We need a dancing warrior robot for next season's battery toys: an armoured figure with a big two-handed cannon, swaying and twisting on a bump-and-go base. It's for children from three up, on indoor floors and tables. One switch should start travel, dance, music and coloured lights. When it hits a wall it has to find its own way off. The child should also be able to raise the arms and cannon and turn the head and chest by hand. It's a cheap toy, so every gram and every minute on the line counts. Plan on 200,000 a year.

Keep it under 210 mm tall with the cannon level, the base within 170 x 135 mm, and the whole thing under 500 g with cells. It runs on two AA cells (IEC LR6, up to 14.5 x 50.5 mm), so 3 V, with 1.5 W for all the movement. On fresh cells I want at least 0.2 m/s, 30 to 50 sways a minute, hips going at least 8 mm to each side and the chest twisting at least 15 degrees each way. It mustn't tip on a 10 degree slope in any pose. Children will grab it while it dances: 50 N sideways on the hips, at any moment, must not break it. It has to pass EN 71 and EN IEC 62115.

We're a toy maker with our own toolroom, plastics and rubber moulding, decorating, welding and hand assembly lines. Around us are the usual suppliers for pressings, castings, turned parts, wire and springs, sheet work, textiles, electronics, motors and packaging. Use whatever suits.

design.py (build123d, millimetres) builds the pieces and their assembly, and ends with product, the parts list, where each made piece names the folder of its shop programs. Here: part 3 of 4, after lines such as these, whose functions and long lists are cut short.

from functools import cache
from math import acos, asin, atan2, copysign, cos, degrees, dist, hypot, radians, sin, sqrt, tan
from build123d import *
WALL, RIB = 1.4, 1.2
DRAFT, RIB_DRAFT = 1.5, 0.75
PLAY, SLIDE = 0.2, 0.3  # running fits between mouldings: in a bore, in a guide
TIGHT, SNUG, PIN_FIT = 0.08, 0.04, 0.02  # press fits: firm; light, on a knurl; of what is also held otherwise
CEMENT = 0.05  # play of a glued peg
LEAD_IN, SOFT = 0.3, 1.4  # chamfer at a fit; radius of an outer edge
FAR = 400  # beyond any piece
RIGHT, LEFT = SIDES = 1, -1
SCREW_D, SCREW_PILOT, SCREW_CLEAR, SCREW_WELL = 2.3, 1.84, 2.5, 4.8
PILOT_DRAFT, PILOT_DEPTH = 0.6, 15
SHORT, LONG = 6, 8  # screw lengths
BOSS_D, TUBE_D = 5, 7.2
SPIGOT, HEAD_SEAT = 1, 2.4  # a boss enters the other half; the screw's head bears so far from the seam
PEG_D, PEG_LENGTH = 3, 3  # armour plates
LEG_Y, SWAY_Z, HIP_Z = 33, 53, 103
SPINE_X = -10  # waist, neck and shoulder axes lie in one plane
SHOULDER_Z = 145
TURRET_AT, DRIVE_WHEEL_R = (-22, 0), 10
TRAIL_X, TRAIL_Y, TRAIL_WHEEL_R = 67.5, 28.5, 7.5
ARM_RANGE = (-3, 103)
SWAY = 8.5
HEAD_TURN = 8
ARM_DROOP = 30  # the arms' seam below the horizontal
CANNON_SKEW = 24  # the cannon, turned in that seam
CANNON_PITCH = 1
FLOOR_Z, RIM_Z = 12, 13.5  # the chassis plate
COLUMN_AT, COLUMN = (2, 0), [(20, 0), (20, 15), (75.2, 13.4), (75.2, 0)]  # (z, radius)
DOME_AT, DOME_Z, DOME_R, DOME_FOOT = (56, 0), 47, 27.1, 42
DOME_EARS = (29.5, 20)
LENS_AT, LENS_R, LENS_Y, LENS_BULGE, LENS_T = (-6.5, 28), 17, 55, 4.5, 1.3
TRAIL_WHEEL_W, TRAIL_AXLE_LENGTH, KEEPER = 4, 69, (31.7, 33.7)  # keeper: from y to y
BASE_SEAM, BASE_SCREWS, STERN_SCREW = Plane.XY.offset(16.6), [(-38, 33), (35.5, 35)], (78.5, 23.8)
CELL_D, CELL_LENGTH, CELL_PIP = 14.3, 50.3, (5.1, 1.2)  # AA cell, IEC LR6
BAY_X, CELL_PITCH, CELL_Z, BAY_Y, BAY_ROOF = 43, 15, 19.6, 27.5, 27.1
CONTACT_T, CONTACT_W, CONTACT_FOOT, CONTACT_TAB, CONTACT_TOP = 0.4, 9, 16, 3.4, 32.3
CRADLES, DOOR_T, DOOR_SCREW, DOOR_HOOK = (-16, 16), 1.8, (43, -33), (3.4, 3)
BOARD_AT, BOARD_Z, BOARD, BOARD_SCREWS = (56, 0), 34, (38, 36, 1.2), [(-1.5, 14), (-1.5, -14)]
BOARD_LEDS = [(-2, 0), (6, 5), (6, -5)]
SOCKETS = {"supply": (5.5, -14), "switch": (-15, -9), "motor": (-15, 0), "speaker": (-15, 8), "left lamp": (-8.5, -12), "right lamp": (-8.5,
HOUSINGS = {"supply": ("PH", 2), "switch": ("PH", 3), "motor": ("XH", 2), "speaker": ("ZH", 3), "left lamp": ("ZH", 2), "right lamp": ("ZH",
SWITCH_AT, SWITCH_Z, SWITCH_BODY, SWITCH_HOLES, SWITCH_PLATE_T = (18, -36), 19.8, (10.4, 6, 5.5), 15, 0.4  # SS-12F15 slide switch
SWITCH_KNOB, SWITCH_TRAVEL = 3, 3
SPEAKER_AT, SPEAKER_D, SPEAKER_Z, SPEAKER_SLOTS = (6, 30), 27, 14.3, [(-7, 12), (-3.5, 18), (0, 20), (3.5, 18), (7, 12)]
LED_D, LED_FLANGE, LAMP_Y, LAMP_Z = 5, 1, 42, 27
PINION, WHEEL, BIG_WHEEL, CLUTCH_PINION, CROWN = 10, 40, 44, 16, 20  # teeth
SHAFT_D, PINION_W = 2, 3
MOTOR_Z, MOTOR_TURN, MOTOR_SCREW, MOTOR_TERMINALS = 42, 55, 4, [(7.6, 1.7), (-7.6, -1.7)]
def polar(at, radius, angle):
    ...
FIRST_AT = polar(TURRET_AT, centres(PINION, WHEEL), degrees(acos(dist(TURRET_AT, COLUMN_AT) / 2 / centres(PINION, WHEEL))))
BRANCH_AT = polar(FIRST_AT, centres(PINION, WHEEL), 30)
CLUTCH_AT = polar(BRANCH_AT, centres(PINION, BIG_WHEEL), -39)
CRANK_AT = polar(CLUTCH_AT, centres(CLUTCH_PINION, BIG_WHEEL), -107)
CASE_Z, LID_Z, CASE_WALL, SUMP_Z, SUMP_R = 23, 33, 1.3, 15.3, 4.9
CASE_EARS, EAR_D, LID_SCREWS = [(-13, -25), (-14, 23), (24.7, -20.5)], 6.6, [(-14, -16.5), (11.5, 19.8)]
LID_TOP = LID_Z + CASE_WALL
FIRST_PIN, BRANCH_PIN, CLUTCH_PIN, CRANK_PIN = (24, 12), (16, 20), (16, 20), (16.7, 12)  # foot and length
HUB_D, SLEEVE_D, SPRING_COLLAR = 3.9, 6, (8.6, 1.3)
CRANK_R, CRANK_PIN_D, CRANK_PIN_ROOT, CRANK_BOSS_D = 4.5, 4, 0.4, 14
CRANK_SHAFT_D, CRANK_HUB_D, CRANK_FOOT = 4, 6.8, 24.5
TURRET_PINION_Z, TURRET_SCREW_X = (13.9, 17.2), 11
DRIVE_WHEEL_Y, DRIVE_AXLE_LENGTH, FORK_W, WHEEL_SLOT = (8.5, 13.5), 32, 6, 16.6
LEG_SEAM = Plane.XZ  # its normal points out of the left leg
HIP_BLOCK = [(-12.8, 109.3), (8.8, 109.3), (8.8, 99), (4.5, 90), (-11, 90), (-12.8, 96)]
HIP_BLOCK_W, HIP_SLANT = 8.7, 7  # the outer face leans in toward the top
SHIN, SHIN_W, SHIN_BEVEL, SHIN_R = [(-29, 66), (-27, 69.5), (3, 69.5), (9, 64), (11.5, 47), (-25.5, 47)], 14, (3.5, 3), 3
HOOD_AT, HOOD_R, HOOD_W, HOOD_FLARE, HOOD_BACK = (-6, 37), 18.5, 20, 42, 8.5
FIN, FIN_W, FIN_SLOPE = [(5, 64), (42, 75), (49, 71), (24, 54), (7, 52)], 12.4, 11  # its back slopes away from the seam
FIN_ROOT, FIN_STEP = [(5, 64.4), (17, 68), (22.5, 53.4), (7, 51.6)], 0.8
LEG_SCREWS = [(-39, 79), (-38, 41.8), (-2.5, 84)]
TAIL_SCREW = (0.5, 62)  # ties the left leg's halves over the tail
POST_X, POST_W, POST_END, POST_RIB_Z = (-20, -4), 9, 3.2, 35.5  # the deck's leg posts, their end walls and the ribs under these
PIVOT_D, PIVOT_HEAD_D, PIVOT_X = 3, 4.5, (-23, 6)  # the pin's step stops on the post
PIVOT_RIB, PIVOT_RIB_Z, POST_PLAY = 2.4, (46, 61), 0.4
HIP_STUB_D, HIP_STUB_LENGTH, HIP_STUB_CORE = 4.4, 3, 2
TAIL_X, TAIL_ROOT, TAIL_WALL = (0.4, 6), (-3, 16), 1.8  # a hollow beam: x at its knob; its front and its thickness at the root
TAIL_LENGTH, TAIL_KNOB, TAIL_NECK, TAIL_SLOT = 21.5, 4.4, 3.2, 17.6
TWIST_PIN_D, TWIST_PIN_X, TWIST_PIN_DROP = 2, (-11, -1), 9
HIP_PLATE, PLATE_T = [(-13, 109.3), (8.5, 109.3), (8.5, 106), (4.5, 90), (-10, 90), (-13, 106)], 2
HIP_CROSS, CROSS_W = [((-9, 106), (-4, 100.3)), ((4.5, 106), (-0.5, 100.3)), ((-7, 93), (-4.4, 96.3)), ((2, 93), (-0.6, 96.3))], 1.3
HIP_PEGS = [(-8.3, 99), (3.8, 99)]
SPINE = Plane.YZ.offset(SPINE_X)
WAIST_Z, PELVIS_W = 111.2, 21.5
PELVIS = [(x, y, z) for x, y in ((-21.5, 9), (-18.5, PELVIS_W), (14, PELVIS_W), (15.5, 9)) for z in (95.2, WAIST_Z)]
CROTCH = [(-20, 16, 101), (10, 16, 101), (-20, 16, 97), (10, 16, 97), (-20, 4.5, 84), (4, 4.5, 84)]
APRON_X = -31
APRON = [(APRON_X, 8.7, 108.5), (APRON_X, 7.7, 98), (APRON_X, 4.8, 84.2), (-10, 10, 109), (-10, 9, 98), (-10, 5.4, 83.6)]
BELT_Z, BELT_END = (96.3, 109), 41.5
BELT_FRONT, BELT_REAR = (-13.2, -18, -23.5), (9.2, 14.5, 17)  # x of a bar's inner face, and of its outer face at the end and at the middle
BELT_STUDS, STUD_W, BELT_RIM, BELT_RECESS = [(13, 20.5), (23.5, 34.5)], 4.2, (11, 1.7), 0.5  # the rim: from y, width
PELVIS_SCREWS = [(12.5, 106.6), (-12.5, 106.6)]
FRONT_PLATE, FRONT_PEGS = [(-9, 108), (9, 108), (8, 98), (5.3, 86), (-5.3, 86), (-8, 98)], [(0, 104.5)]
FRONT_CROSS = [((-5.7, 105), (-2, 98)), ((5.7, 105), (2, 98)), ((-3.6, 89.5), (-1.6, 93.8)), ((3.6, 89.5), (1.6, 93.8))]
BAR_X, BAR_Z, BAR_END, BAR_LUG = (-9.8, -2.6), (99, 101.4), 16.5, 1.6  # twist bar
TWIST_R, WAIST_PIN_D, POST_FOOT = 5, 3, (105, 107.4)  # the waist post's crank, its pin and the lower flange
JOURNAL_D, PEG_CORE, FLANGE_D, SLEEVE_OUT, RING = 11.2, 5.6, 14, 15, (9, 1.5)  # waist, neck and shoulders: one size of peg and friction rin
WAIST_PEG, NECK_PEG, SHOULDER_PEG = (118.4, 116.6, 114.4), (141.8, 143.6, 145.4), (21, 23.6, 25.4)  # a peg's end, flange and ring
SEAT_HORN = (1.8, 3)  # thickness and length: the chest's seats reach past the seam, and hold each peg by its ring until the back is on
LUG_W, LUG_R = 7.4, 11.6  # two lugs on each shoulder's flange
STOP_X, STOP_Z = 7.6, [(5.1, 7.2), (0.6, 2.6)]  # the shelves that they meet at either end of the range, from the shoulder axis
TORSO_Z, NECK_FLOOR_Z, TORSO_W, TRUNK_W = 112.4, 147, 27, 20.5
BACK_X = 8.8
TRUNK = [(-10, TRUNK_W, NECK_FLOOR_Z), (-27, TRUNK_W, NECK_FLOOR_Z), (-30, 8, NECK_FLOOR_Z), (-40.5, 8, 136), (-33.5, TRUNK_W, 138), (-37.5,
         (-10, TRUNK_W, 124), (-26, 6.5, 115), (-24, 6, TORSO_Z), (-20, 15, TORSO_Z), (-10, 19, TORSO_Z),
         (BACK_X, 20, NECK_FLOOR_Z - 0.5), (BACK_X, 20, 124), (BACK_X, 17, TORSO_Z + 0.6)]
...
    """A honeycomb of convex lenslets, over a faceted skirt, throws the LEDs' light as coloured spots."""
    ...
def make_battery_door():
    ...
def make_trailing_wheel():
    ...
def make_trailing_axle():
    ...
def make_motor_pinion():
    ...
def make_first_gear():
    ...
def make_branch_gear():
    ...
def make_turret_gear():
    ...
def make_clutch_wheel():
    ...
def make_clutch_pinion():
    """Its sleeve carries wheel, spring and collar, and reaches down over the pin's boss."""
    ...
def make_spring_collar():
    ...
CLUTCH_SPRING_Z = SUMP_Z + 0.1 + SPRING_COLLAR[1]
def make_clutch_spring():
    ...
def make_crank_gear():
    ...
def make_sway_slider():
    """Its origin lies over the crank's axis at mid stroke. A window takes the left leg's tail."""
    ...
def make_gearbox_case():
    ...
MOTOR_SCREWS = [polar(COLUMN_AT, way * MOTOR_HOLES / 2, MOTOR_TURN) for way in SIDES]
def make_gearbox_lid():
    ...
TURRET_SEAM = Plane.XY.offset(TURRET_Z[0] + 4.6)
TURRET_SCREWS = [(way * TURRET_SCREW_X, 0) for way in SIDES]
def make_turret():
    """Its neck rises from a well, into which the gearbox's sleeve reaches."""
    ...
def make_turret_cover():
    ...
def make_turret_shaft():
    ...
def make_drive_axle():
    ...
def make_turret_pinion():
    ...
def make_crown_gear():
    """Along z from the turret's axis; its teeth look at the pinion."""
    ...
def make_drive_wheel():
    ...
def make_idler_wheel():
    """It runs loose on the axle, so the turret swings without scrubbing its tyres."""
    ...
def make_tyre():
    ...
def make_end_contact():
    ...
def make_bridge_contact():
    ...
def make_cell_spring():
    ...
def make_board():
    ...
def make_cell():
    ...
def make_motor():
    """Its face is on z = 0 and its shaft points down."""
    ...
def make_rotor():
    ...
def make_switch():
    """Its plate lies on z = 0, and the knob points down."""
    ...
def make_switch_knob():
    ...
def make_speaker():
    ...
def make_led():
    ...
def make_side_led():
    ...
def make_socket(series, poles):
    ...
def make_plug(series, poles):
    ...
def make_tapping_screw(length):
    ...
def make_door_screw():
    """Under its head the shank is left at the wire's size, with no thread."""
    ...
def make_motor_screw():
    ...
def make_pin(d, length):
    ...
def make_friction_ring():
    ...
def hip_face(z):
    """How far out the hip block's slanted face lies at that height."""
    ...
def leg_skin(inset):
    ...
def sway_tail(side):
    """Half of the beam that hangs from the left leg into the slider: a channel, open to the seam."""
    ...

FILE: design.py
def leg_half(side, driven):
    """A half of the left leg: side 1 is the outer one. The driven leg has the sway tail and the twist pin."""
    pin_z, pivot = HIP_Z - TWIST_PIN_DROP, along(SWAY_Z)
    gap = (POST_X[0] - POST_PLAY, POST_X[1] + POST_PLAY)
    fork = (BAR_X[0] - 0.15, BAR_X[1] + 0.4)
    ribs = [rib(LEG_SEAM, oblong(a, b, *PIVOT_RIB_Z), 0, side * HOOD_W) for a, b in ((gap[0] - PIVOT_RIB, gap[0]), (gap[1], gap[1] + PIVOT_RIB))]
    ribs += [rib(LEG_SEAM, oblong(sum(gap) / 2 - RIB / 2, sum(gap) / 2 + RIB / 2, SWAY_Z + 2, PIVOT_RIB_Z[1] - 1), 0, side * HOOD_W)]  # a saddle: it lines the bores up with the post's
    if driven:
        ribs += [rib(LEG_SEAM, oblong(TAIL_X[1] - TAIL_WALL, TAIL_X[1], PIVOT_RIB_Z[0], SWAY_Z + PIVOT_HEAD_D), 0, side * HOOD_W)]
        ribs += [rib(LEG_SEAM, oblong(a, b, pin_z - 2.2, pin_z + 2.2), 0, side * SHIN_W) for a, b in ((fork[0] - 2.6, fork[0]), (fork[1], fork[1] + 2.4))]
    screws = {"bosses" if side > 0 else "wells": LEG_SCREWS + [TAIL_SCREW] * driven}
    with BuildPart() as half:
        add(half_shell(leg_skin, LEG_SEAM, side, ribs, screw=SHORT, **screws))
        add([pad(LEG_SEAM, oblong(*gap, SWAY_Z - 9, SWAY_Z - 3), -POST_W / 2 - 2, POST_W / 2 + 2, draft=RIB_DRAFT), cone(pivot, (0, 0), POST_W + SLIDE, gap[0] + 1, gap[1] - 1, 0),
             funnelled(pivot, (0, 0), PIVOT_D + PLAY, gap[0], PIVOT_X[0] - SLIDE), cone(pivot, (0, 0), PIVOT_HEAD_D + PLAY, gap[1] - 1, PIVOT_X[1] + 8, 0),
             *(funnelled(along(HIP_Z), (0, 0), HIP_STUB_D + PLAY, x, 0) for x, _ in HIP_BLOCK[:2])], mode=Mode.SUBTRACT)
        if driven:
            add(sway_tail(side))
            add(cone(along(pin_z), (0, 0), TWIST_PIN_D + 0.06, TWIST_PIN_X[0] - 0.1, TWIST_PIN_X[1] + 0.1, 0), mode=Mode.SUBTRACT)
        if driven and side < 0:  # window for the twist bar
            add(pad(LEG_SEAM, oblong(fork[0], fork[1], pin_z + 1, HIP_Z + 3), -SHIN_W, -HIP_BLOCK_W / 2, draft=-RIB_DRAFT), mode=Mode.SUBTRACT)
        if side > 0:
            with BuildPart():  # the fin
                add([pad(LEG_SEAM, FIN, 0, FIN_W, (2.5, 3)), pad(LEG_SEAM, FIN_ROOT, 0, FIN_W + FIN_STEP, (1.5, 2.5))])
                split(bisect_by=Plane((SHIN[4][0] + 1, 0, 0), z_dir=(-tan(radians(FIN_SLOPE)), -1, 0)))
                add([pad(LEG_SEAM, FIN, 0, FIN_W, (2.5, 3), WALL) - rib(LEG_SEAM, [(x + 0.3, z) for x, z in SHIN], -2, 20), leg_skin(WALL),
                     cone(LEG_SEAM, HOOD_AT, 2 * HOOD_R, HOOD_BACK, 2 * HOOD_W, DRAFT), cone(pivot, (0, 0), PIVOT_HEAD_D + PLAY, 0, 30, 0)], mode=Mode.SUBTRACT)
            add([facets(LEG_SEAM, [(x, -hip_face(z) - out, z) for x, z in stroke(a, b, CROSS_W) for out in (-0.5, PLATE_T + 0.2)], drafted=False) for a, b in HIP_CROSS])
            add([cone(LEG_SEAM, at, PEG_D + CEMENT, HIP_BLOCK_W / 2, SHIN_W, 0) for at in HIP_PEGS], mode=Mode.SUBTRACT)
    return half.part


PIVOT_STEP, PIVOT_LENGTH = POST_X[1] + 0.05 - PIVOT_X[0], PIVOT_X[1] - PIVOT_X[0]
LEG_PIN = [(0, 0), (0, PIVOT_D / 2 - 0.5), (1, PIVOT_D / 2), (PIVOT_STEP, PIVOT_D / 2), (PIVOT_STEP, PIVOT_HEAD_D / 2),
           (PIVOT_LENGTH - LEAD_IN, PIVOT_HEAD_D / 2), (PIVOT_LENGTH, PIVOT_HEAD_D / 2 - LEAD_IN), (PIVOT_LENGTH, 0)]  # (from its tip, radius)


@cache
def make_leg_pin():
    return turned(upright((0, 0)), LEG_PIN)


@cache
def make_left_leg_outer():
    return leg_half(1, True)


@cache
def make_left_leg_inner():
    return leg_half(-1, True)


@cache
def make_right_leg_outer():
    return mirrored(leg_half(1, False))


@cache
def make_right_leg_inner():
    return mirrored(leg_half(-1, False))


def armour_plate(outline, face, cross, pegs):
    """A plate on the XZ plane's front whose back lies face(z) out, with slots for the ribs behind it and pegs."""
    middle = [sum(p[k] for p in outline) / len(outline) for k in (0, 1)]
    inward = lambda p: [v + (0.7 if v < m else -0.7) for v, m in zip(p, middle)]
    corners = [(x, -face(z) - out, z) for x, z in outline for out in (0, PLATE_T - 0.7)] + [(x, -face(z) - PLATE_T, z) for x, z in map(inward, outline)]
    with BuildPart() as plate:
        add(facets(Plane.XZ, corners, drafted=False))
        for at in pegs:
            add(cone(Plane.XZ, at, PEG_D, face(at[1]) - PEG_LENGTH, face(at[1]) + 1, 0))
        with BuildSketch(Plane.XZ):
            for a, b in cross:
                Polygon(*stroke(a, b, CROSS_W), align=None)
            offset(amount=PLAY / 2)
        extrude(amount=FAR, mode=Mode.SUBTRACT)
    return plate.part


@cache
def make_left_hip_plate():
    return armour_plate(HIP_PLATE, hip_face, HIP_CROSS, HIP_PEGS)


@cache
def make_right_hip_plate():
    return mirrored(make_left_hip_plate())


# ================================================================ Pelvis
def belt_bar(faces, inset=0, studded=False):
    """A round-ended bar of the belt."""
    inner, end, middle = faces
    way, r = (1 if end > inner else -1), (BELT_Z[1] - BELT_Z[0]) / 2
    sweep_back = both([(middle, 9), (end, BELT_END - r), (end - way * 2.5, BELT_END + 0.5), (inner - way * 5, BELT_END + 0.5)])
    face = lambda more: pad(Plane.XY, sweep_back, BELT_Z[0] - 5, BELT_Z[1] + 5, draft=0, inset=more)
    with BuildPart() as bar:
        with BuildSketch(Plane((inner - way * inset, 0, BELT_Z[0] + r), x_dir=(0, 1, 0), z_dir=(way, 0, 0))):
            SlotOverall(2 * (BELT_END - inset), 2 * (r - inset))
        extrude(amount=abs(middle - inner) + 2, taper=2)
        add(face(inset), mode=Mode.INTERSECT)
        if studded:
            with BuildPart(mode=Mode.SUBTRACT):
                with BuildSketch(Plane.YZ.offset(middle)):
                    for (a, b), width, mode in (((BELT_RIM[0], BELT_END - BELT_RIM[1]), 2 * (r - BELT_RIM[1]), Mode.ADD), *((stud, STUD_W, Mode.SUBTRACT) for stud in BELT_STUDS)):
                        with Locations(*both([((a + b) / 2, BELT_Z[0] + r)], 0)):
                            SlotOverall(b - a, width, mode=mode)
                extrude(amount=8, both=True)
                add(face(BELT_RECESS), mode=Mode.SUBTRACT)
    return bar.part

@cache
def pelvis_skin(inset):
    with BuildPart() as pelvis:
        add([facets(SPINE, both(corners), inset) for corners in (PELVIS, CROTCH, APRON)])
        if inset:
            add([belt_bar(faces, inset) & pad(SPINE, end, -40, 40, draft=RIB_DRAFT) for faces in (BELT_FRONT, BELT_REAR) for end in (oblong(PELVIS_W + 1, 60, 90, 115), oblong(-60, -PELVIS_W - 1, 90, 115))])
        else:
            add([belt_bar(BELT_FRONT, studded=True), belt_bar(BELT_REAR), turned(upright((SPINE_X, 0)), drum(WAIST_Z - 1, TORSO_Z - 0.05, SLEEVE_OUT / 2)),
                 *(facets(SPINE, both([(x, PELVIS_W + y, z + way * rise) for x, y, rise in ((SPINE_X, 0.1, 0.5), (faces[0], 0.5, 0.1)) for z, way in zip(BELT_Z, (-1, 1))]), drafted=False)
                   for faces in (BELT_FRONT, BELT_REAR))])
    return pelvis.part


def pelvis_half(side):
    """Side 1 is the rear one."""
    faces = BELT_REAR if side > 0 else BELT_FRONT
    hips = both([(LEG_Y, HIP_Z)], 0)
    inside = [rib(SPINE, oblong(-SLEEVE_OUT / 2 - 2, SLEEVE_OUT / 2 + 2, POST_FOOT[1] + PLAY, WAIST_Z), 0, side * 30), *(cone(Plane.YZ, at, HIP_STUB_D, faces[0], faces[2]) for at in hips),
              *(rib(SPINE, oblong(y - RIB / 2, y + RIB / 2, 85, z), 0, side * 30) for y, z in PELVIS_SCREWS)]
    with BuildPart() as half:
        add(half_shell(pelvis_skin, SPINE, side, inside, **{"wells" if side > 0 else "bosses": PELVIS_SCREWS}))
        for y, z in hips:  # the legs swing on two hollow stubs
            r, stub = HIP_STUB_D / 2, Plane((faces[0], y, z), x_dir=(-side, 0, 0), z_dir=(0, 1, 0))
            add(turned(stub, [(0, 0), (0, r), (HIP_STUB_LENGTH - 2 * LEAD_IN, r), (HIP_STUB_LENGTH, r - 2 * LEAD_IN), (HIP_STUB_LENGTH, 0)]))
            add(cone(Plane.YZ, (y, z), HIP_STUB_CORE, faces[0] - side * HIP_STUB_LENGTH, faces[1] - side * WALL, -PILOT_DRAFT), mode=Mode.SUBTRACT)
        add(cone(Plane.XY, (SPINE_X, 0), JOURNAL_D + PLAY, POST_FOOT[1] - 0.3, TORSO_Z + 1, 0), mode=Mode.SUBTRACT)
        if side > 0:  # the twist bar's way
            slot = oblong(-PELVIS_W - 2, BAR_END + 1, BAR_Z[0] - PLAY, BAR_Z[1] + PLAY)
            add([pad(SPINE, slot, -1, BAR_X[1] + PLAY - SPINE_X, draft=RIB_DRAFT, widest=-1), pad(SPINE, slot, -1, 1, draft=-35, widest=1)], mode=Mode.SUBTRACT)
        else:
            with BuildSketch(Plane.YZ.offset(APRON_X)):  # ribs that show through the front plate
                for a, b in FRONT_CROSS:
                    Polygon(*stroke(a, b, CROSS_W), align=None)
            extrude(amount=PLATE_T + 0.2, dir=(-1, 0, 0))
            add([cone(Plane.YZ, at, PEG_D + CEMENT, APRON_X - 1, APRON_X + 3, 0) for at in FRONT_PEGS], mode=Mode.SUBTRACT)
    return half.part


@cache
def make_pelvis_front():
    return pelvis_half(-1)


@cache
def make_pelvis_rear():
    return pelvis_half(1)


@cache
def make_front_plate():
    return armour_plate(FRONT_PLATE, lambda z: 0, FRONT_CROSS, FRONT_PEGS)


@cache
def make_twist_bar():
    """At mid stroke: the fork takes the left leg's pin, the lugs the waist post's."""
    (low, high), pin_z, half = BAR_Z, HIP_Z - TWIST_PIN_DROP, (BAR_X[1] - BAR_X[0]) / 2
    fork, lug = (TWIST_PIN_D + PLAY) / 2, (WAIST_PIN_D + PLAY) / 2

    def jaws(y, gap, root, tip):
        lead = tip + copysign(LEAD_IN, root - tip)
        return [[(y + way * u, z) for u, z in ((gap, root), (gap, lead), (gap + LEAD_IN, tip), (gap + BAR_LUG, tip), (gap + BAR_LUG, root))] for way in SIDES]

    outlines = [oblong(-LEG_Y, BAR_END, low, high), oblong(-LEG_Y - fork - BAR_LUG, -LEG_Y + fork + BAR_LUG, pin_z + 2.2, high),
                *jaws(-LEG_Y, fork, low, pin_z - 1.6), *jaws(0, lug, low + 1, POST_FOOT[0] - 0.4)]
    with BuildPart() as bar:
        add([pad(Plane.YZ.offset(BAR_X[0] + half), outline, -half, half, draft=PILOT_DRAFT) for outline in outlines])
    return bar.part


def peg_rows(levels, shoulder):
    """A waist, neck or shoulder peg, from its end: flange, journal and the groove for its friction ring."""
    end, flange, ring = levels
    way, r = copysign(1, flange - end), JOURNAL_D / 2
    groove = way * (RING[1] / 2 + PLAY)
    return [(end, 0), (end + way * 0.2, FLANGE_D / 2), (flange - way * 0.05, FLANGE_D / 2), (flange, r), (ring - groove - way * 0.04, r), (ring - groove, RING[0] / 2),
            (ring + groove, RING[0] / 2), (ring + groove + way * 0.04, r), (shoulder, r), (shoulder + way * 0.15, 0)]


def post_core():
    return cone(Plane.XY, (0, 0), PEG_CORE - 0.4, POST_FOOT[0] + 2, WAIST_PEG[0] + 1)


def post_blank():
    """The crank turns this post; its friction ring takes the torso along, and slips under a hand."""
    foot, journal = POST_FOOT
    rows = [*peg_rows(WAIST_PEG, journal)[:-1], (journal - 0.05, FLANGE_D / 2), (foot + 0.2, FLANGE_D / 2), (foot, 0)]
    with BuildPart() as post:
        add([turned(upright((0, 0)), rows), cone(Plane.XY, (TWIST_R, 0), WAIST_PIN_D, BAR_Z[1] + 0.3, foot + 1, 0)])
    return post.part


@cache
def make_waist_post():
    with BuildPart() as post:
        add(post_blank())
        add(post_core(), mode=Mode.SUBTRACT)
    return post.part


# ================================================================ Torso
def yoke_corners(side):
    shrunk = lambda x, z: (SPINE_X + (x - SPINE_X) * 0.92, SHOULDER_Z + (z - SHOULDER_Z) * 0.9)
    return [*[(x, side * y, z) for x, z in YOKE for y in (YOKE_Y, TORSO_W - 2)], *[(x, side * TORSO_W, z) for x, z in (shrunk(*p) for p in YOKE)]]


def bulkheads(side):
    """The ribs in which waist, neck and shoulders bear, half in the chest and half in the back."""
    r = SLEEVE_OUT / 2
    outlines = [oblong(-r - 2, r + 2, TORSO_Z, WAIST_PEG[1] - PLAY), oblong(-r - 2, r + 2, NECK_PEG[1] + PLAY, NECK_FLOOR_Z),
                *(oblong(way * (SHOULDER_PEG[1] + 0.2), way * TORSO_W, SHOULDER_Z - r - 0.6, SHOULDER_Z + 9) for way in SIDES)]
    return [rib(SPINE, outline, 0, side * 35) for outline in outlines]


def torso_bores():
    return [cone(Plane.XY, (SPINE_X, 0), JOURNAL_D + PLAY, TORSO_Z - 1, WAIST_PEG[1], 0), cone(Plane.XY, (SPINE_X, 0), JOURNAL_D + PLAY, NECK_PEG[1], NECK_FLOOR_Z + 1, 0),
            *(cone(Plane.XZ, (SPINE_X, SHOULDER_Z), JOURNAL_D + PLAY, side * SHOULDER_PEG[1], side * (TORSO_W + 1), 0) for side in SIDES)]


def shoulder_stops(side):
    """Shelves across each yoke, their ends slanted to the lugs' flanks."""
    shelves = []
    for end, lug, (low, high) in zip(ARM_RANGE, (-side, side), STOP_Z):
        arms = Pos(SPINE_X, 0, SHOULDER_Z) * Rot(0, end - ARM_DROOP, 0)
        flank = Plane(arms * Pos(side * LUG_W / 2, 0) * Rot(0, side * (90 - lug * DRAFT), 0))
        shelves += [rib(SPINE, oblong(way * YOKE_Y, way * TORSO_W, SHOULDER_Z - side * low, SHOULDER_Z - side * high), side * STOP_X, side * 35).split(flank) for way in SIDES]
    return shelves


def seat_horns(grow):
    """What the chest's four seats reach past the seam, or the notches for that in the back."""
    thickness, length = SEAT_HORN
    r = (JOURNAL_D + PLAY) / 2
    seats = [*(lambda a, b, span=span: oblong(a, b, *span) for span in ((TORSO_Z + 0.1 - 3 * grow, WAIST_PEG[1] - 0.3 + 3 * grow), (NECK_PEG[1] + 0.3 - 3 * grow, NECK_FLOOR_Z - 0.1 + 3 * grow))),
             *(lambda a, b, way=way: oblong(way * (SHOULDER_PEG[1] + 0.3 - 3 * grow), way * (TORSO_W - 0.1 + 3 * grow), SHOULDER_Z + a, SHOULDER_Z + b) for way in SIDES)]
    if grow:
        return [pad(SPINE, seat(-r - thickness - grow, r + thickness + grow), -1, length + grow, draft=0) for seat in seats]
    return [pad(SPINE, seat(way * r, way * (r + thickness)), 0, length, (LEAD_IN + 0.1, 1), draft=0) for seat in seats for way in SIDES]


@cache
def torso_skin(inset):
    with BuildPart() as torso:
        add([facets(SPINE, corners, inset, soft=SOFT) for corners in (both(TRUNK), yoke_corners(1), yoke_corners(-1))])
        add([facets(SPINE, both(corners), inset) for corners in (BREAST, BREAST_LIP)])
        if not inset:
            add([facets(SPINE, both(CHEST_PANEL)), *(facets(SPINE, both(BREAST), -RELIEF) & pad(SPINE, [(side * y, z) for y, z in BREAST_PANEL], -35, -15) for side in SIDES)])
            add(pad(SPINE, both(CHEST_WINDOW, 0), -30, -21, widest=-30) - facets(SPINE, both(CHEST_PANEL), RELIEF), mode=Mode.SUBTRACT)
    return torso.part


@cache
def make_chest():
    bosses = [cone(BREAST_SEAM, at, BOSS_D - 0.03, SPIGOT, -20) for at in BREAST_SCREWS]
    with BuildPart() as chest:
        add(half_shell(torso_skin, SPINE, -1, [*bulkheads(-1), *shoulder_stops(-1), *bosses], bosses=TORSO_SCREWS))
        add([*torso_bores(), *(pilot(BREAST_SEAM, at, SPIGOT, SPIGOT - BREAST_PILOT) for at in BREAST_SCREWS)], mode=Mode.SUBTRACT)
        add(seat_horns(0))
    return chest.part


def pack_vents():
    """The louvres on the backpack's flanks."""
    height, length, proud = PACK_VENT
    return [facets(PACK_SEAM, [(PACK_X + x, side * y, z + way * height / 2) for x, y in ((-length / 2, 31), (-length / 2 + 1, 33 + proud), (length - 1, 32.6 + proud), (length, 31)) for way in SIDES]) for z in PACK_VENTS for side in SIDES]


@cache
def pack_skin(inset):
    half, low, high, floor = PACK_NICHE
    with BuildPart() as pack:
        add([*(facets(PACK_SEAM, both(corners), inset, soft=SOFT) for corners in (PACK, PACK_TOP)), *(facets(PACK_SEAM, both(corners), inset) for corners in (PACK_MOUNT, PACK_CAP))])
        add(pad(Plane.YZ, oblong(-half, half, low, high), BACK_X - 2, floor, inset=-inset, draft=10, widest=BACK_X - 2), mode=Mode.SUBTRACT)
        if not inset:
            add([facets(PACK_SEAM, both(PACK_BAND)), *pack_vents()])
    return pack.part


@cache
def make_back():
    mounts = [cone(Plane.YZ, at, BOSS_D, BACK_X - LONG - 0.5, BACK_X) for at in MOUNT_SCREWS]
    reach = BACK_X - BREAST_SEAM.origin.X
    with BuildPart() as back:
        add(half_shell(torso_skin, SPINE, 1, [*bulkheads(1), *shoulder_stops(1), *mounts], wells=TORSO_SCREWS))
        add([cone(BREAST_SEAM, at, TUBE_D, 0, reach - WALL / 2) for at in BREAST_SCREWS])
        add([*torso_bores(), *seat_horns(PLAY / 2), *(hole for at in BREAST_SCREWS for hole in well(BREAST_SEAM, at, 1, reach + 1)),
             *(pilot(Plane.YZ, at, BACK_X, BACK_X - LONG + 0.7) for at in MOUNT_SCREWS)], mode=Mode.SUBTRACT)
    return back.part


@cache
def make_pack_front():
    with BuildPart() as pack:
        add(half_shell(pack_skin, PACK_SEAM, -1, bosses=PACK_SCREWS))
        add([cone(Plane.YZ, at, SCREW_CLEAR, BACK_X, BACK_X + WALL, 0) for at in MOUNT_SCREWS], mode=Mode.SUBTRACT)
    return pack.part


def pack_slope(z):
    """x of the backpack's sloping rear face."""
    (x0, z0), (x1, z1) = PACK_SLOPE
    return x0 + (x1 - x0) * (z - z0) / (z1 - z0)


@cache
def make_pack_rear():
    with BuildPart() as pack:
        add(half_shell(pack_skin, PACK_SEAM, 1, wells=PACK_SCREWS))
        add([cone(Plane.YZ, at, PEG_D + CEMENT, pack_slope(at[1]) - 3, pack_slope(at[1]) + 2, 0) for at in BACK_PEGS], mode=Mode.SUBTRACT)
    return pack.part


@cache
def make_back_plate():
    middle = sum(z for _, z in BACK_PLATE) / len(BACK_PLATE)
    rim = [(pack_slope(z) + t, y, z) for y, z in BACK_PLATE for t in (0, BACK_PLATE_T - 0.9)]
    top = [(pack_slope(z) + BACK_PLATE_T, y - 0.8, z) for y, z in ((y, z + (0.8 if z < middle else -0.8)) for y, z in BACK_PLATE)]
    with BuildPart() as plate:
        add([facets(SPINE, both(rim + top), drafted=False), *(cone(Plane.YZ, at, PEG_D, pack_slope(at[1]) - PEG_LENGTH, pack_slope(at[1]) + 1, 0) for at in BACK_PEGS)])
        add([cone(Plane.YZ, at, NOZZLE_STEM + 0.1, PACK_X, FAR, 0) for at in both([NOZZLE_AT], 0)], mode=Mode.SUBTRACT)
    return plate.part


@cache
def make_nozzle():
    """Along x from the back plate's face, on which its slanted foot sits."""
    slant, tilt, r = pack_slope(1) - pack_slope(0), tan(radians(NOZZLE_TILT)), NOZZLE_D[1] / 2 + 1
    with BuildPart() as nozzle:
        add(turned(Plane.XZ, [(-3, 0), (-3, NOZZLE_D[0] / 2), (NOZZLE_LENGTH + 3, NOZZLE_D[1] / 2), (NOZZLE_LENGTH + 3, 0)]))
        add(pad(Plane.XZ, [(x + lean * z, z) for x, lean in ((0, slant), (NOZZLE_LENGTH, -tilt)) for z in (r, -r)], -r, r, draft=RIB_DRAFT), mode=Mode.INTERSECT)
        add(cone(Plane.YZ, (0, 0), NOZZLE_STEM, -BACK_PLATE_T, 1, 0) & pad(Plane.XZ, oblong(0.9 - BACK_PLATE_T, r, -r, r), -r, r))
        add([rib(Plane.XZ, [(x + (up < 0) * 2 * tilt * z, up * z) for x, z in NOZZLE_POCKET], side * RIB / 2, side * r) for up in SIDES for side in SIDES], mode=Mode.SUBTRACT)
    return nozzle.part


# ================================================================ Head
def skull(grow):
    """The helmet's dome, lofted from side to side."""
    with BuildPart() as dome:
        for y, (front, rear, top) in ((-SKULL_W, SKULL[1]), (0, SKULL[0]), (SKULL_W, SKULL[1])):
            with BuildSketch(Plane.XZ.offset(y)):
                with BuildLine():
                    for end in (-front - grow, rear + grow):
                        Bezier((SPINE_X, top + grow), (SPINE_X + 0.68 * end, top + grow - 0.4), (SPINE_X + end, BROW_Z + 0.86 * (top + grow - BROW_Z)), (SPINE_X + end, BROW_Z))
                    Line((SPINE_X - front - grow, BROW_Z), (SPINE_X + rear + grow, BROW_Z))
                make_face()
        loft()
    return dome.part


@cache
def head_skin(inset):
    band = lambda half, proud, side, middle: skull(proud - inset) & pad(SPINE, [(0, middle), *both([(half, side), (half, 200)], 0)], -30, 30, inset=inset, draft=RIB_DRAFT)
    neck = [(NECK_FLOOR_Z + 0.1, 0), (NECK_FLOOR_Z + 0.25, NECK_D / 2), (158, NECK_D / 2), (158.2, 0)]
    jaw_ribs = [[(JAW_RIB[0], y, z + way * JAW_RIB[2] / 2) for y in (12, JAW_RIB[1]) for way in SIDES] + [(SPINE_X, JAW_RIB[1], z)] for z in JAW_RIBS]
    with BuildPart() as head:
        add([band(*HELMET_BANDS[0]), *(facets(SPINE, both(corners), inset) for corners in (FACE, MASK, NAPE)), turned(upright((SPINE_X, 0)), neck, inset)])
        if inset:
            add([*(facets(SPINE, both([(x, half, z) for x, z in step]), inset) for half, step in CREST[1:]), turned(across(SPINE_X, EAR_Z), drum(inset - EAR[2][0], EAR[2][0] - inset, EAR[2][1] - inset))])
        else:
            add([band(*sizes) for sizes in HELMET_BANDS[1:]])
            add([*(facets(SPINE, both(corners)) for corners in (MOUTH, CHEEK)), *(facets(SPINE, both([(x, half, z) for x, z in step])) for half, step in CREST),
                 *(facets(SPINE, sided(corners, side)) for corners in (HORN, HORN_STEP, TEMPLE, *jaw_ribs) for side in SIDES), *(turned(across(SPINE_X, EAR_Z, side), EAR) for side in SIDES),
                 turned(upright((SPINE_X, 0)), peg_rows(NECK_PEG, NECK_FLOOR_Z + 1))])
    return head.part


def visor_prism(grow):
    with BuildPart() as prism:
        with BuildSketch(Plane.YZ.offset(FACE[1][0] + 0.7)):
            Polygon(*VISOR, *[(-y, z) for y, z in VISOR[-2:0:-1]], align=None)
            if grow:
                offset(amount=grow, kind=Kind.INTERSECTION)
        extrude(amount=20, dir=(-1, 0, 0))
    return prism.part


def neck_core():
    return cone(Plane.XY, (SPINE_X, 0), PEG_CORE, NECK_PEG[0] + WALL, NECK_FLOOR_Z + 3, 0)


@cache
def make_helmet_front():
    slots = [pad(SPINE, oblong(side * y0, side * y1, z - height / 2, z + height / 2), -20, -10, draft=0) - facets(SPINE, both(corners), depth)
             for corners, levels, (y0, y1, height, depth) in ((CHEEK, CHEEK_SLOTS, CHEEK_SLOT), (MASK, MASK_SLOTS, MASK_SLOT)) for z in levels for side in SIDES]
    with BuildPart() as face:
        add(half_shell(head_skin, SPINE, -1, bosses=[HEAD_SCREW]))
        add([neck_core(), visor_prism(0) & facets(SPINE, both(FACE), -0.3), *slots,
             *(pad(Plane.YZ, both(outline, 0), floor - 3, floor, draft=-DRAFT, widest=floor) for outline, floor in (MOUTH_SLOT, CREST_SLOT))], mode=Mode.SUBTRACT)
    return face.part


@cache
def make_helmet_back():
    with BuildPart() as helmet:
        add(half_shell(head_skin, SPINE, 1, wells=[HEAD_SCREW]))
        add(neck_core(), mode=Mode.SUBTRACT)
    return helmet.part


@cache
def make_visor():
    layer = lambda outer, inner: facets(SPINE, both(FACE), outer) - facets(SPINE, both(FACE), inner)
    with BuildPart() as visor:
        add([layer(0.1, WALL + RIB) & visor_prism(-0.1), layer(WALL + 0.03, WALL + RIB) & visor_prism(1) & pad(SPINE, oblong(-8.6, 8.6, 150, VISOR[2][1]), -30, 0, draft=0)])
    return visor.part


# ================================================================ Arms
def grip(side):
    """The plane at a fist's inner face, its y axis along the cannon's peg."""
    middle = Plane((*GRIP_AT, 0), x_dir=(*polar((0, 0), 1, CANNON_SKEW), 0))
    return Plane(middle.from_local_coords((GRIP_STAGGER * (side > 0), side * GRIP_Y, 0)), x_dir=middle.x_dir)


def forearm(elbow, wrist, inset):
    """A loft through oval sections, widest at the seam."""
    run = Vector(wrist) - Vector(elbow)
    with BuildPart() as limb:
        for place, half, above, below in FOREARM:
            place, half, above, below = min(place, FOREARM[-1][0] - inset / run.length), half - inset, above - inset, below - inset
            with BuildSketch(Plane(Vector(elbow) + run * place, x_dir=(-run.Y, run.X, 0), z_dir=run)):
                with BuildLine():
                    for high in (above, -below):
                        Bezier((-half, 0), (-half + 0.25, high * 4 / 3), (half - 0.25, high * 4 / 3), (half, 0))
                make_face()
        loft(ruled=True)
    return limb.part


def stop_lugs(side):
    """A bar across the shoulder peg's flange: a lug on each half of the arm."""
    end, flange, _ = SHOULDER_PEG
    with BuildPart() as lugs:
        add(pad(Plane.XY, sided(oblong(-LUG_W / 2, LUG_W / 2, end - 1, flange + 1), side), -LUG_R - 1, LUG_R + 1))
        add(turned(across(0, 0, side), [(end + 0.3, 0), (end + 0.45, LUG_R), (flange - 0.3, LUG_R), (flange - 0.15, 0)]), mode=Mode.INTERSECT)
    return lugs.part


@cache
def arm_skin(side, root, elbow, wrist, inset):
    run = Vector(wrist) - Vector(elbow)
    out = Vector(run.Y, -run.X).normalized() * side
    on_forearm = lambda corners: [Vector(elbow) + run * place + out * y + Vector(0, 0, z) for place, y, z in corners]
    fist = Plane(grip(side).from_local_coords((0, side * FIST[7][1], 0)), x_dir=grip(side).x_dir)
    with BuildPart() as arm:
        add([facets(Plane.XY, [(x, side * y, z) for x, z in SHOULDER for y in SHOULDER_Y], inset, soft=SOFT), pad(Plane.XY, stroke(root, elbow, UPPER_ARM_W), *UPPER_ARM_Z, 0, inset, soft=FIST_R),
             facets(Plane.XY, on_forearm(both(CUFF)), inset, soft=SOFT), forearm(elbow, wrist, inset),
             *(pad(fist, [(x * size, y * size) for x, y in FIST], low, high, 0, inset, soft=FIST_R) for low, high, size in FINGERS[bool(inset):])])
        add([facets(Plane.XY, [fist.from_local_coords(c) for c in sided(HAND_BACK, side)], inset, soft=SOFT), pad(fist, sided(THUMB, side), 0, THUMB_Z, 1.4, inset)])
        if inset:
            add(pad(Plane.XY, sided(oblong(-4.3, 4.3, SHOULDER_Y[1] - 5, SHOULDER_BOSS[3][0] - inset), side), -4, 4, 2))  # cores the boss
        else:
            add([turned(across(0, 0, side), SHOULDER_BOSS), turned(across(0, 0, side), peg_rows(SHOULDER_PEG, SHOULDER_Y[0] + 1)), facets(Plane.XY, on_forearm(SHIELD)), stop_lugs(side),
                 pad(Plane.XY, stroke(*(between(root, elbow, place) for place in ARM_PANEL[0]), ARM_PANEL[1]), 0, UPPER_ARM_Z[1] + RELIEF, RELIEF),
                 cone(fist, sided([KNUCKLE[0]], side)[0], KNUCKLE[1], KNUCKLE[2], THUMB_Z - 1, 20)])
    return arm.part


def arm_screws(side, root, elbow, wrist):
    """In the shoulder, the elbow and, behind the peg's socket, the fist."""
    shoulder, place, depth = ARM_SCREWS
    fist = grip(side).from_local_coords((0, side * depth, 0))
    return [*sided([shoulder], side), between(elbow, wrist, place), (fist.X, fist.Y)]


def arm_half(arm, half):
    """Half 1 is the upper one."""
    side, mouth = arm["side"], grip(arm["side"])
    socket = Plane(mouth.origin, x_dir=mouth.y_dir * side, z_dir=mouth.x_dir)
    inside = [rib(mouth, oblong(-12, 9.5, side * (GRIP_DEPTH - 2.5), side * (GRIP_DEPTH - 0.5)), 0, half * 15),
              rib(Plane.XY, sided(oblong(SHOULDER[0][0] + 0.2, SHOULDER[0][0] + 0.2 + RIB + 0.1, *SHOULDER_Y), side), 0, half * 15)]  # closes the shoulder block across the upper arm
    with BuildPart() as shell:
        add(half_shell(lambda inset: arm_skin(**arm, inset=inset), Plane.XY, half, inside, screw=SHORT, **{"bosses" if half > 0 else "wells": arm_screws(**arm)}))
        add([turned(socket, [(-1, 0), (-1, GRIP_D / 2 + LEAD_IN), (0.1, GRIP_D / 2 + LEAD_IN), (0.6, (GRIP_D - TIGHT) / 2), (GRIP_DEPTH + 0.4, (GRIP_D - TIGHT) / 2), (GRIP_DEPTH + 0.5, 0)]),
             cone(Plane.XZ, (0, 0), PEG_CORE, -side * (SHOULDER_PEG[0] + WALL), -side * (SHOULDER_Y[0] + 3), 0)], mode=Mode.SUBTRACT)
    return shell.part


@cache
def make_left_arm_upper():
    return arm_half(LEFT_ARM, 1)


@cache
def make_left_arm_lower():
    return arm_half(LEFT_ARM, -1)


@cache
def make_right_arm_upper():
    return arm_half(RIGHT_ARM, 1)


@cache
def make_right_arm_lower():
    return arm_half(RIGHT_ARM, -1)


@cache
def make_right_shoulder_plate():
    """A channel that slides over the shoulder block from outside."""
    (front, low), _, (rear, high), _ = SHOULDER
    widest = Plane.XZ.offset(-PAULDRON[1][0])
    corners = [corner for y, top, edge, under in PAULDRON for corner in
               ((edge, y, high), (edge + 0.8, y, high + 1.3), (edge + 4, y, top - 0.3), (7.5, y, top), (rear + 1.6, y, high), (rear + 1.6, y, low), (rear - 1, y, under), (front, y, under), (front - 1.5, y, low))]
    with BuildPart() as plate:
        add(facets(widest, corners, soft=1))
        add(pad(widest, oblong(-30, rear + 0.05, low - 0.05, high + 0.05), PAULDRON[1][0] - 57, 20, draft=-0.6, widest=-FAR), mode=Mode.SUBTRACT)
        with BuildPart(mode=Mode.SUBTRACT):
            add(facets(widest, [(x - way * (y - SHOULDER_Y[0]) * tan(radians(DRAFT)), y, z) for y, roof in PAULDRON_CORE
                                for x, way, z in ((front - 0.6, -1, high - 0.5), (front + 2.2, -1, roof - 0.3), (rear - 3.2, 1, roof), (rear - 0.6, 1, high - 0.5))], drafted=False))
            add([rib(Plane.XZ, oblong(x - RIB / 2, x + RIB / 2, 0, 2 * high), 1 - SHOULDER_Y[0], -SHOULDER_Y[1]) for x in PAULDRON_RIBS], mode=Mode.SUBTRACT)
    return plate.part


@cache
def make_left_shoulder_plate():
    return mirrored(make_right_shoulder_plate())


# ================================================================ Cannon
@cache
def core_skin(inset):
    with BuildPart() as core:
        add([*(turned(bore_line(z), rows, inset) for z, rows in ((BARREL_Z, BARREL), (LAUNCHER_Z, LAUNCHER))), pad(Plane.XZ, SIGHT, -SIGHT_W, SIGHT_W, SIGHT_BEVEL, inset),
             *(pad(Plane.XZ, outline, -half, half, 1.8, inset) for outline, half in ((WEB, WEB_W), (BREECH, BREECH_W), (MAGAZINE, MAGAZINE_W), (STOCK, STOCK_W)))])
        if not inset:
            add([pad(Plane.XZ, oblong(STOCK[3][0] - 2, STOCK[3][0] + 0.9, z - 1, z + 1), -3, 3, 0.4) for z in STOCK_RIBS])
            add([pad(Plane.XZ, outline, -half, half, LEAD_IN) for outline, half in ((stroke(*MAGAZINE_RIB), MAGAZINE_W + RELIEF), (SIGHT_BAND, SIGHT_BAND_W))])
    return core.part


RIGHT_PEG = polar(LEFT_PEG, GRIP_STAGGER, ARM_DROOP + CANNON_PITCH)

def core_half(side):
    """Side 1 is the left one."""
    peg = LEFT_PEG if side > 0 else RIGHT_PEG
    rows = [(BREECH_W - 1, 0), (BREECH_W - 1, 3.3), (GRIP_Y - 0.1, 3.1), (GRIP_Y - 0.1, GRIP_D / 2 + LEAD_IN), (GRIP_Y + 0.1, GRIP_D / 2 + 0.1), (GRIP_Y + 0.5, GRIP_D / 2), (GRIP_Y + GRIP_DEPTH - 0.5, GRIP_D / 2), (GRIP_Y + GRIP_DEPTH, GRIP_D / 2 - 0.4), (GRIP_Y + GRIP_DEPTH, 0)]
    with BuildPart() as half:
        add(half_shell(core_skin, Plane.XZ, side, [cone(Plane.XZ, COWL_SCREWS[1], TUBE_D + 3, 0, side * 12)], screw=SHORT, **{"wells" if side > 0 else "bosses": CORE_SCREWS}))
        add(turned(across(*peg, -side), rows))
        add([cone(Plane.XZ, peg, 3.4, side * (GRIP_Y - WALL), side * 5), cone(Plane.XZ, COWL_SCREWS[1], TUBE_D + 0.4, 0, side * 12)], mode=Mode.SUBTRACT)
    return half.part


@cache
def make_cannon_left():
    return core_half(1)


@cache
def make_cannon_right():
    return core_half(-1)


@cache
def cowl_skin(inset):
    with BuildPart() as cowl:
        add([facets(Plane.XZ, both(corners), inset, soft=SOFT) for corners in (COWL, TOP_PRONG)])
        if not inset:
            add(pad(Plane.XZ, PRONG_RIDGE, -RIDGE_W, RIDGE_W, 0.4))
    return cowl.part


def cowl_half(side):
    """Side 1 is the left one."""
    with BuildPart() as half:
        add(half_shell(cowl_skin, Plane.XZ, side, screw=SHORT, **{"wells" if side > 0 else "bosses": COWL_SCREWS}))
        add([*(pad(Plane.XZ, outline, -20, 20, draft=RIB_DRAFT) for outline in COWL_CUTS), turned(bore_line(BARREL_Z), BARREL, -PLAY)], mode=Mode.SUBTRACT)
        add([facets(Plane.XZ, sided(corners, -side), drafted=False) for corners in (SIDE_PRONG, PRONG_ROOT)])
        add([facets(Plane.XZ, sided(corners, -side), PRONG_WALL) for corners in (SIDE_PRONG, PRONG_ROOT)], mode=Mode.SUBTRACT)
        with BuildSketch(Plane.XZ.offset(side * 17)):
            for a, b in COWL_VENTS:
                SlotCenterPoint(tuple((p + q) / 2 for p, q in zip(a, b)), b, VENT_W)
        extrude(amount=-side * 13, taper=RIB_DRAFT, mode=Mode.SUBTRACT)
    return half.part


@cache
def make_cowl_left():
    return cowl_half(1)


@cache
def make_cowl_right():
    return cowl_half(-1)


# ================================================================ Where the links stand
def meshed(at, teeth, turn, other_at, other_teeth):
    """The turn of a gear that meshes with one standing at this turn."""
    line = degrees(atan2(other_at[1] - at[1], other_at[0] - at[0]))
    return line + 180 + 180 / other_teeth - (turn - line) * teeth / other_teeth


def swung(point, rotation):
    return Pos(point) * rotation * Pos(-Vector(point))


def spot(at, z=0, turn=0):
    return Pos(*at, z) * Rot(0, 0, turn)


def screwed(seam, at, side=1, seat=HEAD_SEAT):
    """A screw's place; its head lies on that side of the seam."""
    return Plane(seam.from_local_coords((*at, side * seat)), z_dir=seam.z_dir * side).location


def sideways(x, y, z, side):
    """A place whose z axis points to that side."""
    return Pos(x, y, z) * Rot(-90 * side, 0, 0)


LEAN = sin(radians(SWAY))
TWIST = degrees(asin(TWIST_PIN_DROP * LEAN / TWIST_R))
CRANK_TURN = -degrees(asin(TAIL_LENGTH * LEAN / CRANK_R))
CLUTCH_TURN = meshed(CRANK_AT, BIG_WHEEL, CRANK_TURN, CLUTCH_AT, CLUTCH_PINION)
BRANCH_TURN = meshed(CLUTCH_AT, BIG_WHEEL, CLUTCH_TURN, BRANCH_AT, PINION)
FIRST_TURN = meshed(BRANCH_AT, WHEEL, BRANCH_TURN, FIRST_AT, PINION)
ROTOR_TURN, SHAFT_TURN = meshed(FIRST_AT, WHEEL, FIRST_TURN, COLUMN_AT, PINION), meshed(FIRST_AT, PINION, FIRST_TURN, TURRET_AT, WHEEL)
ON_BASE, ON_TURRET, ON_BOARD, ON_MOTOR = Pos(), Pos(*TURRET_AT), Pos(*BOARD_AT, BOARD_Z + BOARD[2]), spot(COLUMN_AT, MOTOR_Z, MOTOR_TURN)
ON_END_CONTACTS = [Pos(x, CONTACT_T - BAY_Y) * Rot(90, 0, 0) for x, _ in CELLS]
ON_LEG = {side: Pos(0, side * LEG_Y) * swung((0, 0, SWAY_Z), Rot(-SWAY, 0, 0)) for side in SIDES}
ON_PELVIS = Pos(0, (HIP_Z - SWAY_Z) * LEAN, (HIP_Z - SWAY_Z) * (cos(radians(SWAY)) - 1))
ON_TORSO = ON_PELVIS * swung((SPINE_X, 0, 0), Rot(0, 0, -TWIST))
ON_HEAD = ON_TORSO * swung((SPINE_X, 0, 0), Rot(0, 0, -HEAD_TURN))
ON_ARMS = ON_TORSO * Pos(SPINE_X, 0, SHOULDER_Z) * Rot(0, -ARM_DROOP, 0)
ON_CANNON = ON_ARMS * spot(GRIP_AT, 0, CANNON_SKEW) * Rot(0, ARM_DROOP + CANNON_PITCH, 0) * Pos(-LEFT_PEG[0], 0, -LEFT_PEG[1])


if __name__ == "__main__":
    short, long = make_tapping_screw(SHORT), make_tapping_screw(LONG)
    floor, cell_end = Plane.XY, BAY_Y - CONTACT_T
    on_socket = {name: ON_BOARD * Pos(*at) for name, at in SOCKETS.items()}
    assembly = Compound(children=[
        ON_BASE * make_chassis(),  # Chassis-1
        ON_BASE * make_deck(),  # Deck-1
        *[screwed(BASE_SEAM, at, -1) * long for at in both(BASE_SCREWS)],  # Base screw
        *[screwed(BASE_SEAM, at, -1) * short for at in both([STERN_SCREW])],  # Stern screw
        ON_BASE * make_left_lens(),  # Left lens-1
        ON_BASE * make_right_lens(),  # Right lens-1
        ON_BASE * make_tail_lens(),  # Tail lens-1
        Pos(*DOME_AT, DOME_Z) * make_dome(),  # Dome-1
        *[screwed(floor.offset(DOME_FOOT), at, -1, 0) * short for at in both([DOME_EARS])],  # Dome screw
        ON_BASE * make_battery_door(),  # Battery door-1
        screwed(floor.offset(FLOOR_Z), DOOR_SCREW, -1, DOOR_T) * make_door_screw(),  # Door screw-1
        sideways(TRAIL_X, -TRAIL_AXLE_LENGTH / 2, TRAIL_WHEEL_R, 1) * make_trailing_axle(),  # Trailing axle-1
        *[sideways(TRAIL_X, side * (TRAIL_Y + TRAIL_WHEEL_W / 2), TRAIL_WHEEL_R, -side) * make_trailing_wheel() for side in SIDES],  # Trailing wheel

        *[place * make_end_contact() for place in ON_END_CONTACTS],  # End contact
        spot((BAY_X, cell_end), 0, 180) * Rot(90, 0, 0) * make_bridge_contact(),  # Bridge contact-1
        *[sideways(x, -side * cell_end, CELL_Z, side) * make_cell_spring() for x, side in CELLS],  # Cell spring
        *[sideways(x, side * (cell_end - CELL_LENGTH), CELL_Z, side) * make_cell() for x, side in CELLS],  # Cell
        Pos(*SWITCH_AT, SWITCH_Z) * make_switch(),  # Switch-1
        Pos(*SWITCH_AT, SWITCH_Z) * Pos(-SWITCH_TRAVEL / 2, 0) * make_switch_knob(),  # Switch knob-1
        *[Pos(*at, SWITCH_Z + SWITCH_PLATE_T) * short for at in SWITCH_POSTS],  # Switch screw
        Pos(*SPEAKER_AT, SPEAKER_Z) * make_speaker(),  # Speaker-1
        *[sideways(LENS_AT[0], side * (LAMP_Y - LED_FLANGE), LAMP_Z, side) * make_side_led() for side in SIDES],  # Side LED
        Pos(*BOARD_AT, BOARD_Z) * make_board(),  # Board-1
        *[ON_BOARD * Pos(*at) * short for at in BOARD_SCREWS],  # Board screw
        *[ON_BOARD * Pos(*at) * make_led() for at in BOARD_LEDS],  # Dome LED
        on_socket["supply"] * make_socket(*HOUSINGS["supply"]),  # Socket-1
        on_socket["supply"] * make_plug(*HOUSINGS["supply"]),  # Plug-1
        on_socket["switch"] * make_socket(*HOUSINGS["switch"]),  # PH3 socket-1
        on_socket["switch"] * make_plug(*HOUSINGS["switch"]),  # PH3 plug-1
        on_socket["motor"] * make_socket(*HOUSINGS["motor"]),  # XH2 socket-1
        on_socket["motor"] * make_plug(*HOUSINGS["motor"]),  # XH2 plug-1
        on_socket["speaker"] * make_socket(*HOUSINGS["speaker"]),  # ZH3 socket-1
        on_socket["speaker"] * make_plug(*HOUSINGS["speaker"]),  # ZH3 plug-1
        *[on_socket[name] * make_socket(*HOUSINGS[name]) for name in ("left lamp", "right lamp")],  # ZH2 socket
        *[on_socket[name] * make_plug(*HOUSINGS[name]) for name in ("left lamp", "right lamp")],  # ZH2 plug

        ON_BASE * make_gearbox_case(),  # Gearbox case-1
        ON_BASE * make_gearbox_lid(),  # Gearbox lid-1
        *[Pos(*at, LID_TOP) * long for at in LID_SCREWS],  # Lid screw
        *[Pos(*at, LID_TOP) * long for at in CASE_EARS],  # Gearbox screw
        ON_MOTOR * make_motor(),  # Motor-1
        ON_MOTOR * make_rotor(),  # Rotor-1
        *[screwed(floor.offset(MOTOR_Z), at, -1, CASE_WALL) * make_motor_screw() for at in MOTOR_SCREWS],  # Motor screw
        spot(COLUMN_AT, 0, ROTOR_TURN) * make_motor_pinion(),  # Motor pinion-1
        spot(FIRST_AT, FIRST_PIN[0]) * make_pin(SHAFT_D, FIRST_PIN[1]),  # First pin-1
        spot(BRANCH_AT, BRANCH_PIN[0]) * make_pin(SHAFT_D, BRANCH_PIN[1]),  # Branch pin-1
        spot(CLUTCH_AT, CLUTCH_PIN[0]) * make_pin(SHAFT_D, CLUTCH_PIN[1]),  # Clutch pin-1
        spot(CRANK_AT, CRANK_PIN[0]) * make_pin(CRANK_SHAFT_D, CRANK_PIN[1]),  # Crank pin-1
        spot(FIRST_AT, 0, FIRST_TURN) * make_first_gear(),  # First gear-1
        spot(BRANCH_AT, 0, BRANCH_TURN) * make_branch_gear(),  # Branch gear-1
        spot(CLUTCH_AT, 0, CLUTCH_TURN) * make_clutch_wheel(),  # Clutch wheel-1
        spot(CLUTCH_AT, 0, CLUTCH_TURN) * make_clutch_pinion(),  # Clutch pinion-1
        spot(CLUTCH_AT, CLUTCH_SPRING_Z) * make_clutch_spring(),  # Clutch spring-1
        spot(CLUTCH_AT, CLUTCH_SPRING_Z - SPRING_COLLAR[1]) * make_spring_collar(),  # Spring collar-1
        spot(CRANK_AT, 0, CRANK_TURN) * make_crank_gear(),  # Crank gear-1
        Pos(*CRANK_AT) * Pos(0, -TAIL_LENGTH * LEAN) * make_sway_slider(),  # Sway slider-1
        spot(TURRET_AT, 0, SHAFT_TURN) * make_turret_gear(),  # Turret gear-1
        spot(TURRET_AT, TURRET_PINION_Z[0]) * make_turret_shaft(),  # Turret shaft-1
        spot(TURRET_AT, TURRET_PINION_Z[0]) * make_turret_pinion(),  # Turret pinion-1
        ON_TURRET * make_turret(),  # Turret-1
        ON_TURRET * make_turret_cover(),  # Turret cover-1
        *[ON_TURRET * screwed(TURRET_SEAM, at, -1) * long for at in TURRET_SCREWS],  # Turret screw
        ON_TURRET * sideways(0, -DRIVE_AXLE_LENGTH / 2, DRIVE_WHEEL_R, 1) * make_drive_axle(),  # Drive axle-1
        ON_TURRET * sideways(0, 0, DRIVE_WHEEL_R, 1) * make_crown_gear(),  # Crown gear-1
        ON_TURRET * sideways(0, DRIVE_WHEEL_Y[0], DRIVE_WHEEL_R, RIGHT) * make_drive_wheel(),  # Drive wheel-1
        ON_TURRET * sideways(0, -DRIVE_WHEEL_Y[0], DRIVE_WHEEL_R, LEFT) * make_idler_wheel(),  # Idler wheel-1
        *[ON_TURRET * sideways(0, side * DRIVE_WHEEL_Y[0], DRIVE_WHEEL_R, side) * make_tyre() for side in SIDES],  # Tyre

        *[along(SWAY_Z, side * LEG_Y).offset(PIVOT_X[0]).location * make_leg_pin() for side in (LEFT, RIGHT)],  # Leg pin
        ON_LEG[LEFT] * make_left_leg_outer(),  # Left leg outer-1
        ON_LEG[LEFT] * make_left_leg_inner(),  # Left leg inner-1
        ON_LEG[LEFT] * make_left_hip_plate(),  # Left hip plate-1
        ON_LEG[LEFT] * along(HIP_Z - TWIST_PIN_DROP).offset(TWIST_PIN_X[0]).location * make_pin(TWIST_PIN_D, TWIST_PIN_X[1] - TWIST_PIN_X[0]),  # Twist pin-1
        ON_LEG[RIGHT] * make_right_leg_outer(),  # Right leg outer-1
        ON_LEG[RIGHT] * make_right_leg_inner(),  # Right leg inner-1
        ON_LEG[RIGHT] * make_right_hip_plate(),  # Right hip plate-1
        *[ON_LEG[side] * screwed(LEG_SEAM, at, side) * short for side in (LEFT, RIGHT) for at in LEG_SCREWS + [TAIL_SCREW] * (side == LEFT)],  # Leg screw
        ON_PELVIS * make_pelvis_front(),  # Pelvis front-1
        ON_PELVIS * make_pelvis_rear(),  # Pelvis rear-1
        *[ON_PELVIS * screwed(SPINE, at) * long for at in PELVIS_SCREWS],  # Pelvis screw
        ON_PELVIS * Pos(APRON_X, 0) * Rot(0, 0, -90) * make_front_plate(),  # Front plate-1
        ON_PELVIS * Pos(0, -TWIST_PIN_DROP * LEAN) * make_twist_bar(),  # Twist bar-1

        ON_TORSO * Pos(SPINE_X, 0) * make_waist_post(),  # Waist post-1
        ON_TORSO * Pos(SPINE_X, 0, WAIST_PEG[2]) * make_friction_ring(),  # Waist ring-1
        ON_TORSO * make_chest(),  # Chest-1
        ON_TORSO * make_back(),  # Back-1
        *[ON_TORSO * screwed(seam, at) * long for seam, places in ((BREAST_SEAM, BREAST_SCREWS), (SPINE, TORSO_SCREWS)) for at in places],  # Torso screw
        ON_TORSO * make_pack_front(),  # Pack front-1
        *[ON_TORSO * screwed(Plane.YZ.offset(BACK_X), at, 1, WALL) * long for at in MOUNT_SCREWS],  # Mount screw
        ON_TORSO * make_pack_rear(),  # Pack rear-1
        *[ON_TORSO * screwed(PACK_SEAM, at) * long for at in PACK_SCREWS],  # Pack screw
        ON_TORSO * make_back_plate(),  # Back plate-1
        *[ON_TORSO * Pos(pack_slope(z) + BACK_PLATE_T, y, z) * make_nozzle() for y, z in both([NOZZLE_AT], 0)],  # Nozzle
        ON_HEAD * make_helmet_front(),  # Helmet front-1
        ON_HEAD * make_helmet_back(),  # Helmet back-1
        ON_HEAD * make_visor(),  # Visor-1
        ON_HEAD * screwed(SPINE, HEAD_SCREW) * long,  # Head screw-1
        ON_HEAD * Pos(SPINE_X, 0, NECK_PEG[2]) * make_friction_ring(),  # Neck ring-1

        ON_ARMS * make_left_arm_upper(),  # Left arm upper-1
        ON_ARMS * make_left_arm_lower(),  # Left arm lower-1
        ON_ARMS * make_left_shoulder_plate(),  # Left shoulder plate-1
        ON_ARMS * make_right_arm_upper(),  # Right arm upper-1
        ON_ARMS * make_right_arm_lower(),  # Right arm lower-1
        ON_ARMS * make_right_shoulder_plate(),  # Right shoulder plate-1
        *[ON_ARMS * screwed(floor, at, -1) * short for arm in (LEFT_ARM, RIGHT_ARM) for at in arm_screws(**arm)],  # Arm screw
        *[ON_ARMS * sideways(0, side * SHOULDER_PEG[2], 0, side) * make_friction_ring() for side in (LEFT, RIGHT)],  # Shoulder ring
        ON_CANNON * make_cannon_left(),  # Cannon left-1
        ON_CANNON * make_cannon_right(),  # Cannon right-1
        *[ON_CANNON * screwed(Plane.XZ, at) * short for at in CORE_SCREWS],  # Cannon screw
        ON_CANNON * make_cowl_left(),  # Cowl left-1
        ON_CANNON * make_cowl_right(),  # Cowl right-1
        *[ON_CANNON * screwed(Plane.XZ, at) * short for at in COWL_SCREWS],  # Cowl screw
    ])

    # ---- Materials and finishes
    BLUE, WHITE, YELLOW, SLATE = "#1f2f9e plastic", "#f2f0e6 plastic", "#f9b316 plastic", "#2b3a46 plastic"
    RED, ORANGE, BLACK, SMOKE = "#a51d24 plastic", "#f58a12 plastic", "black plastic", "#2a2a2e plastic"
    POM, WIRE = "acetal (POM)", "cold-heading steel C10C"
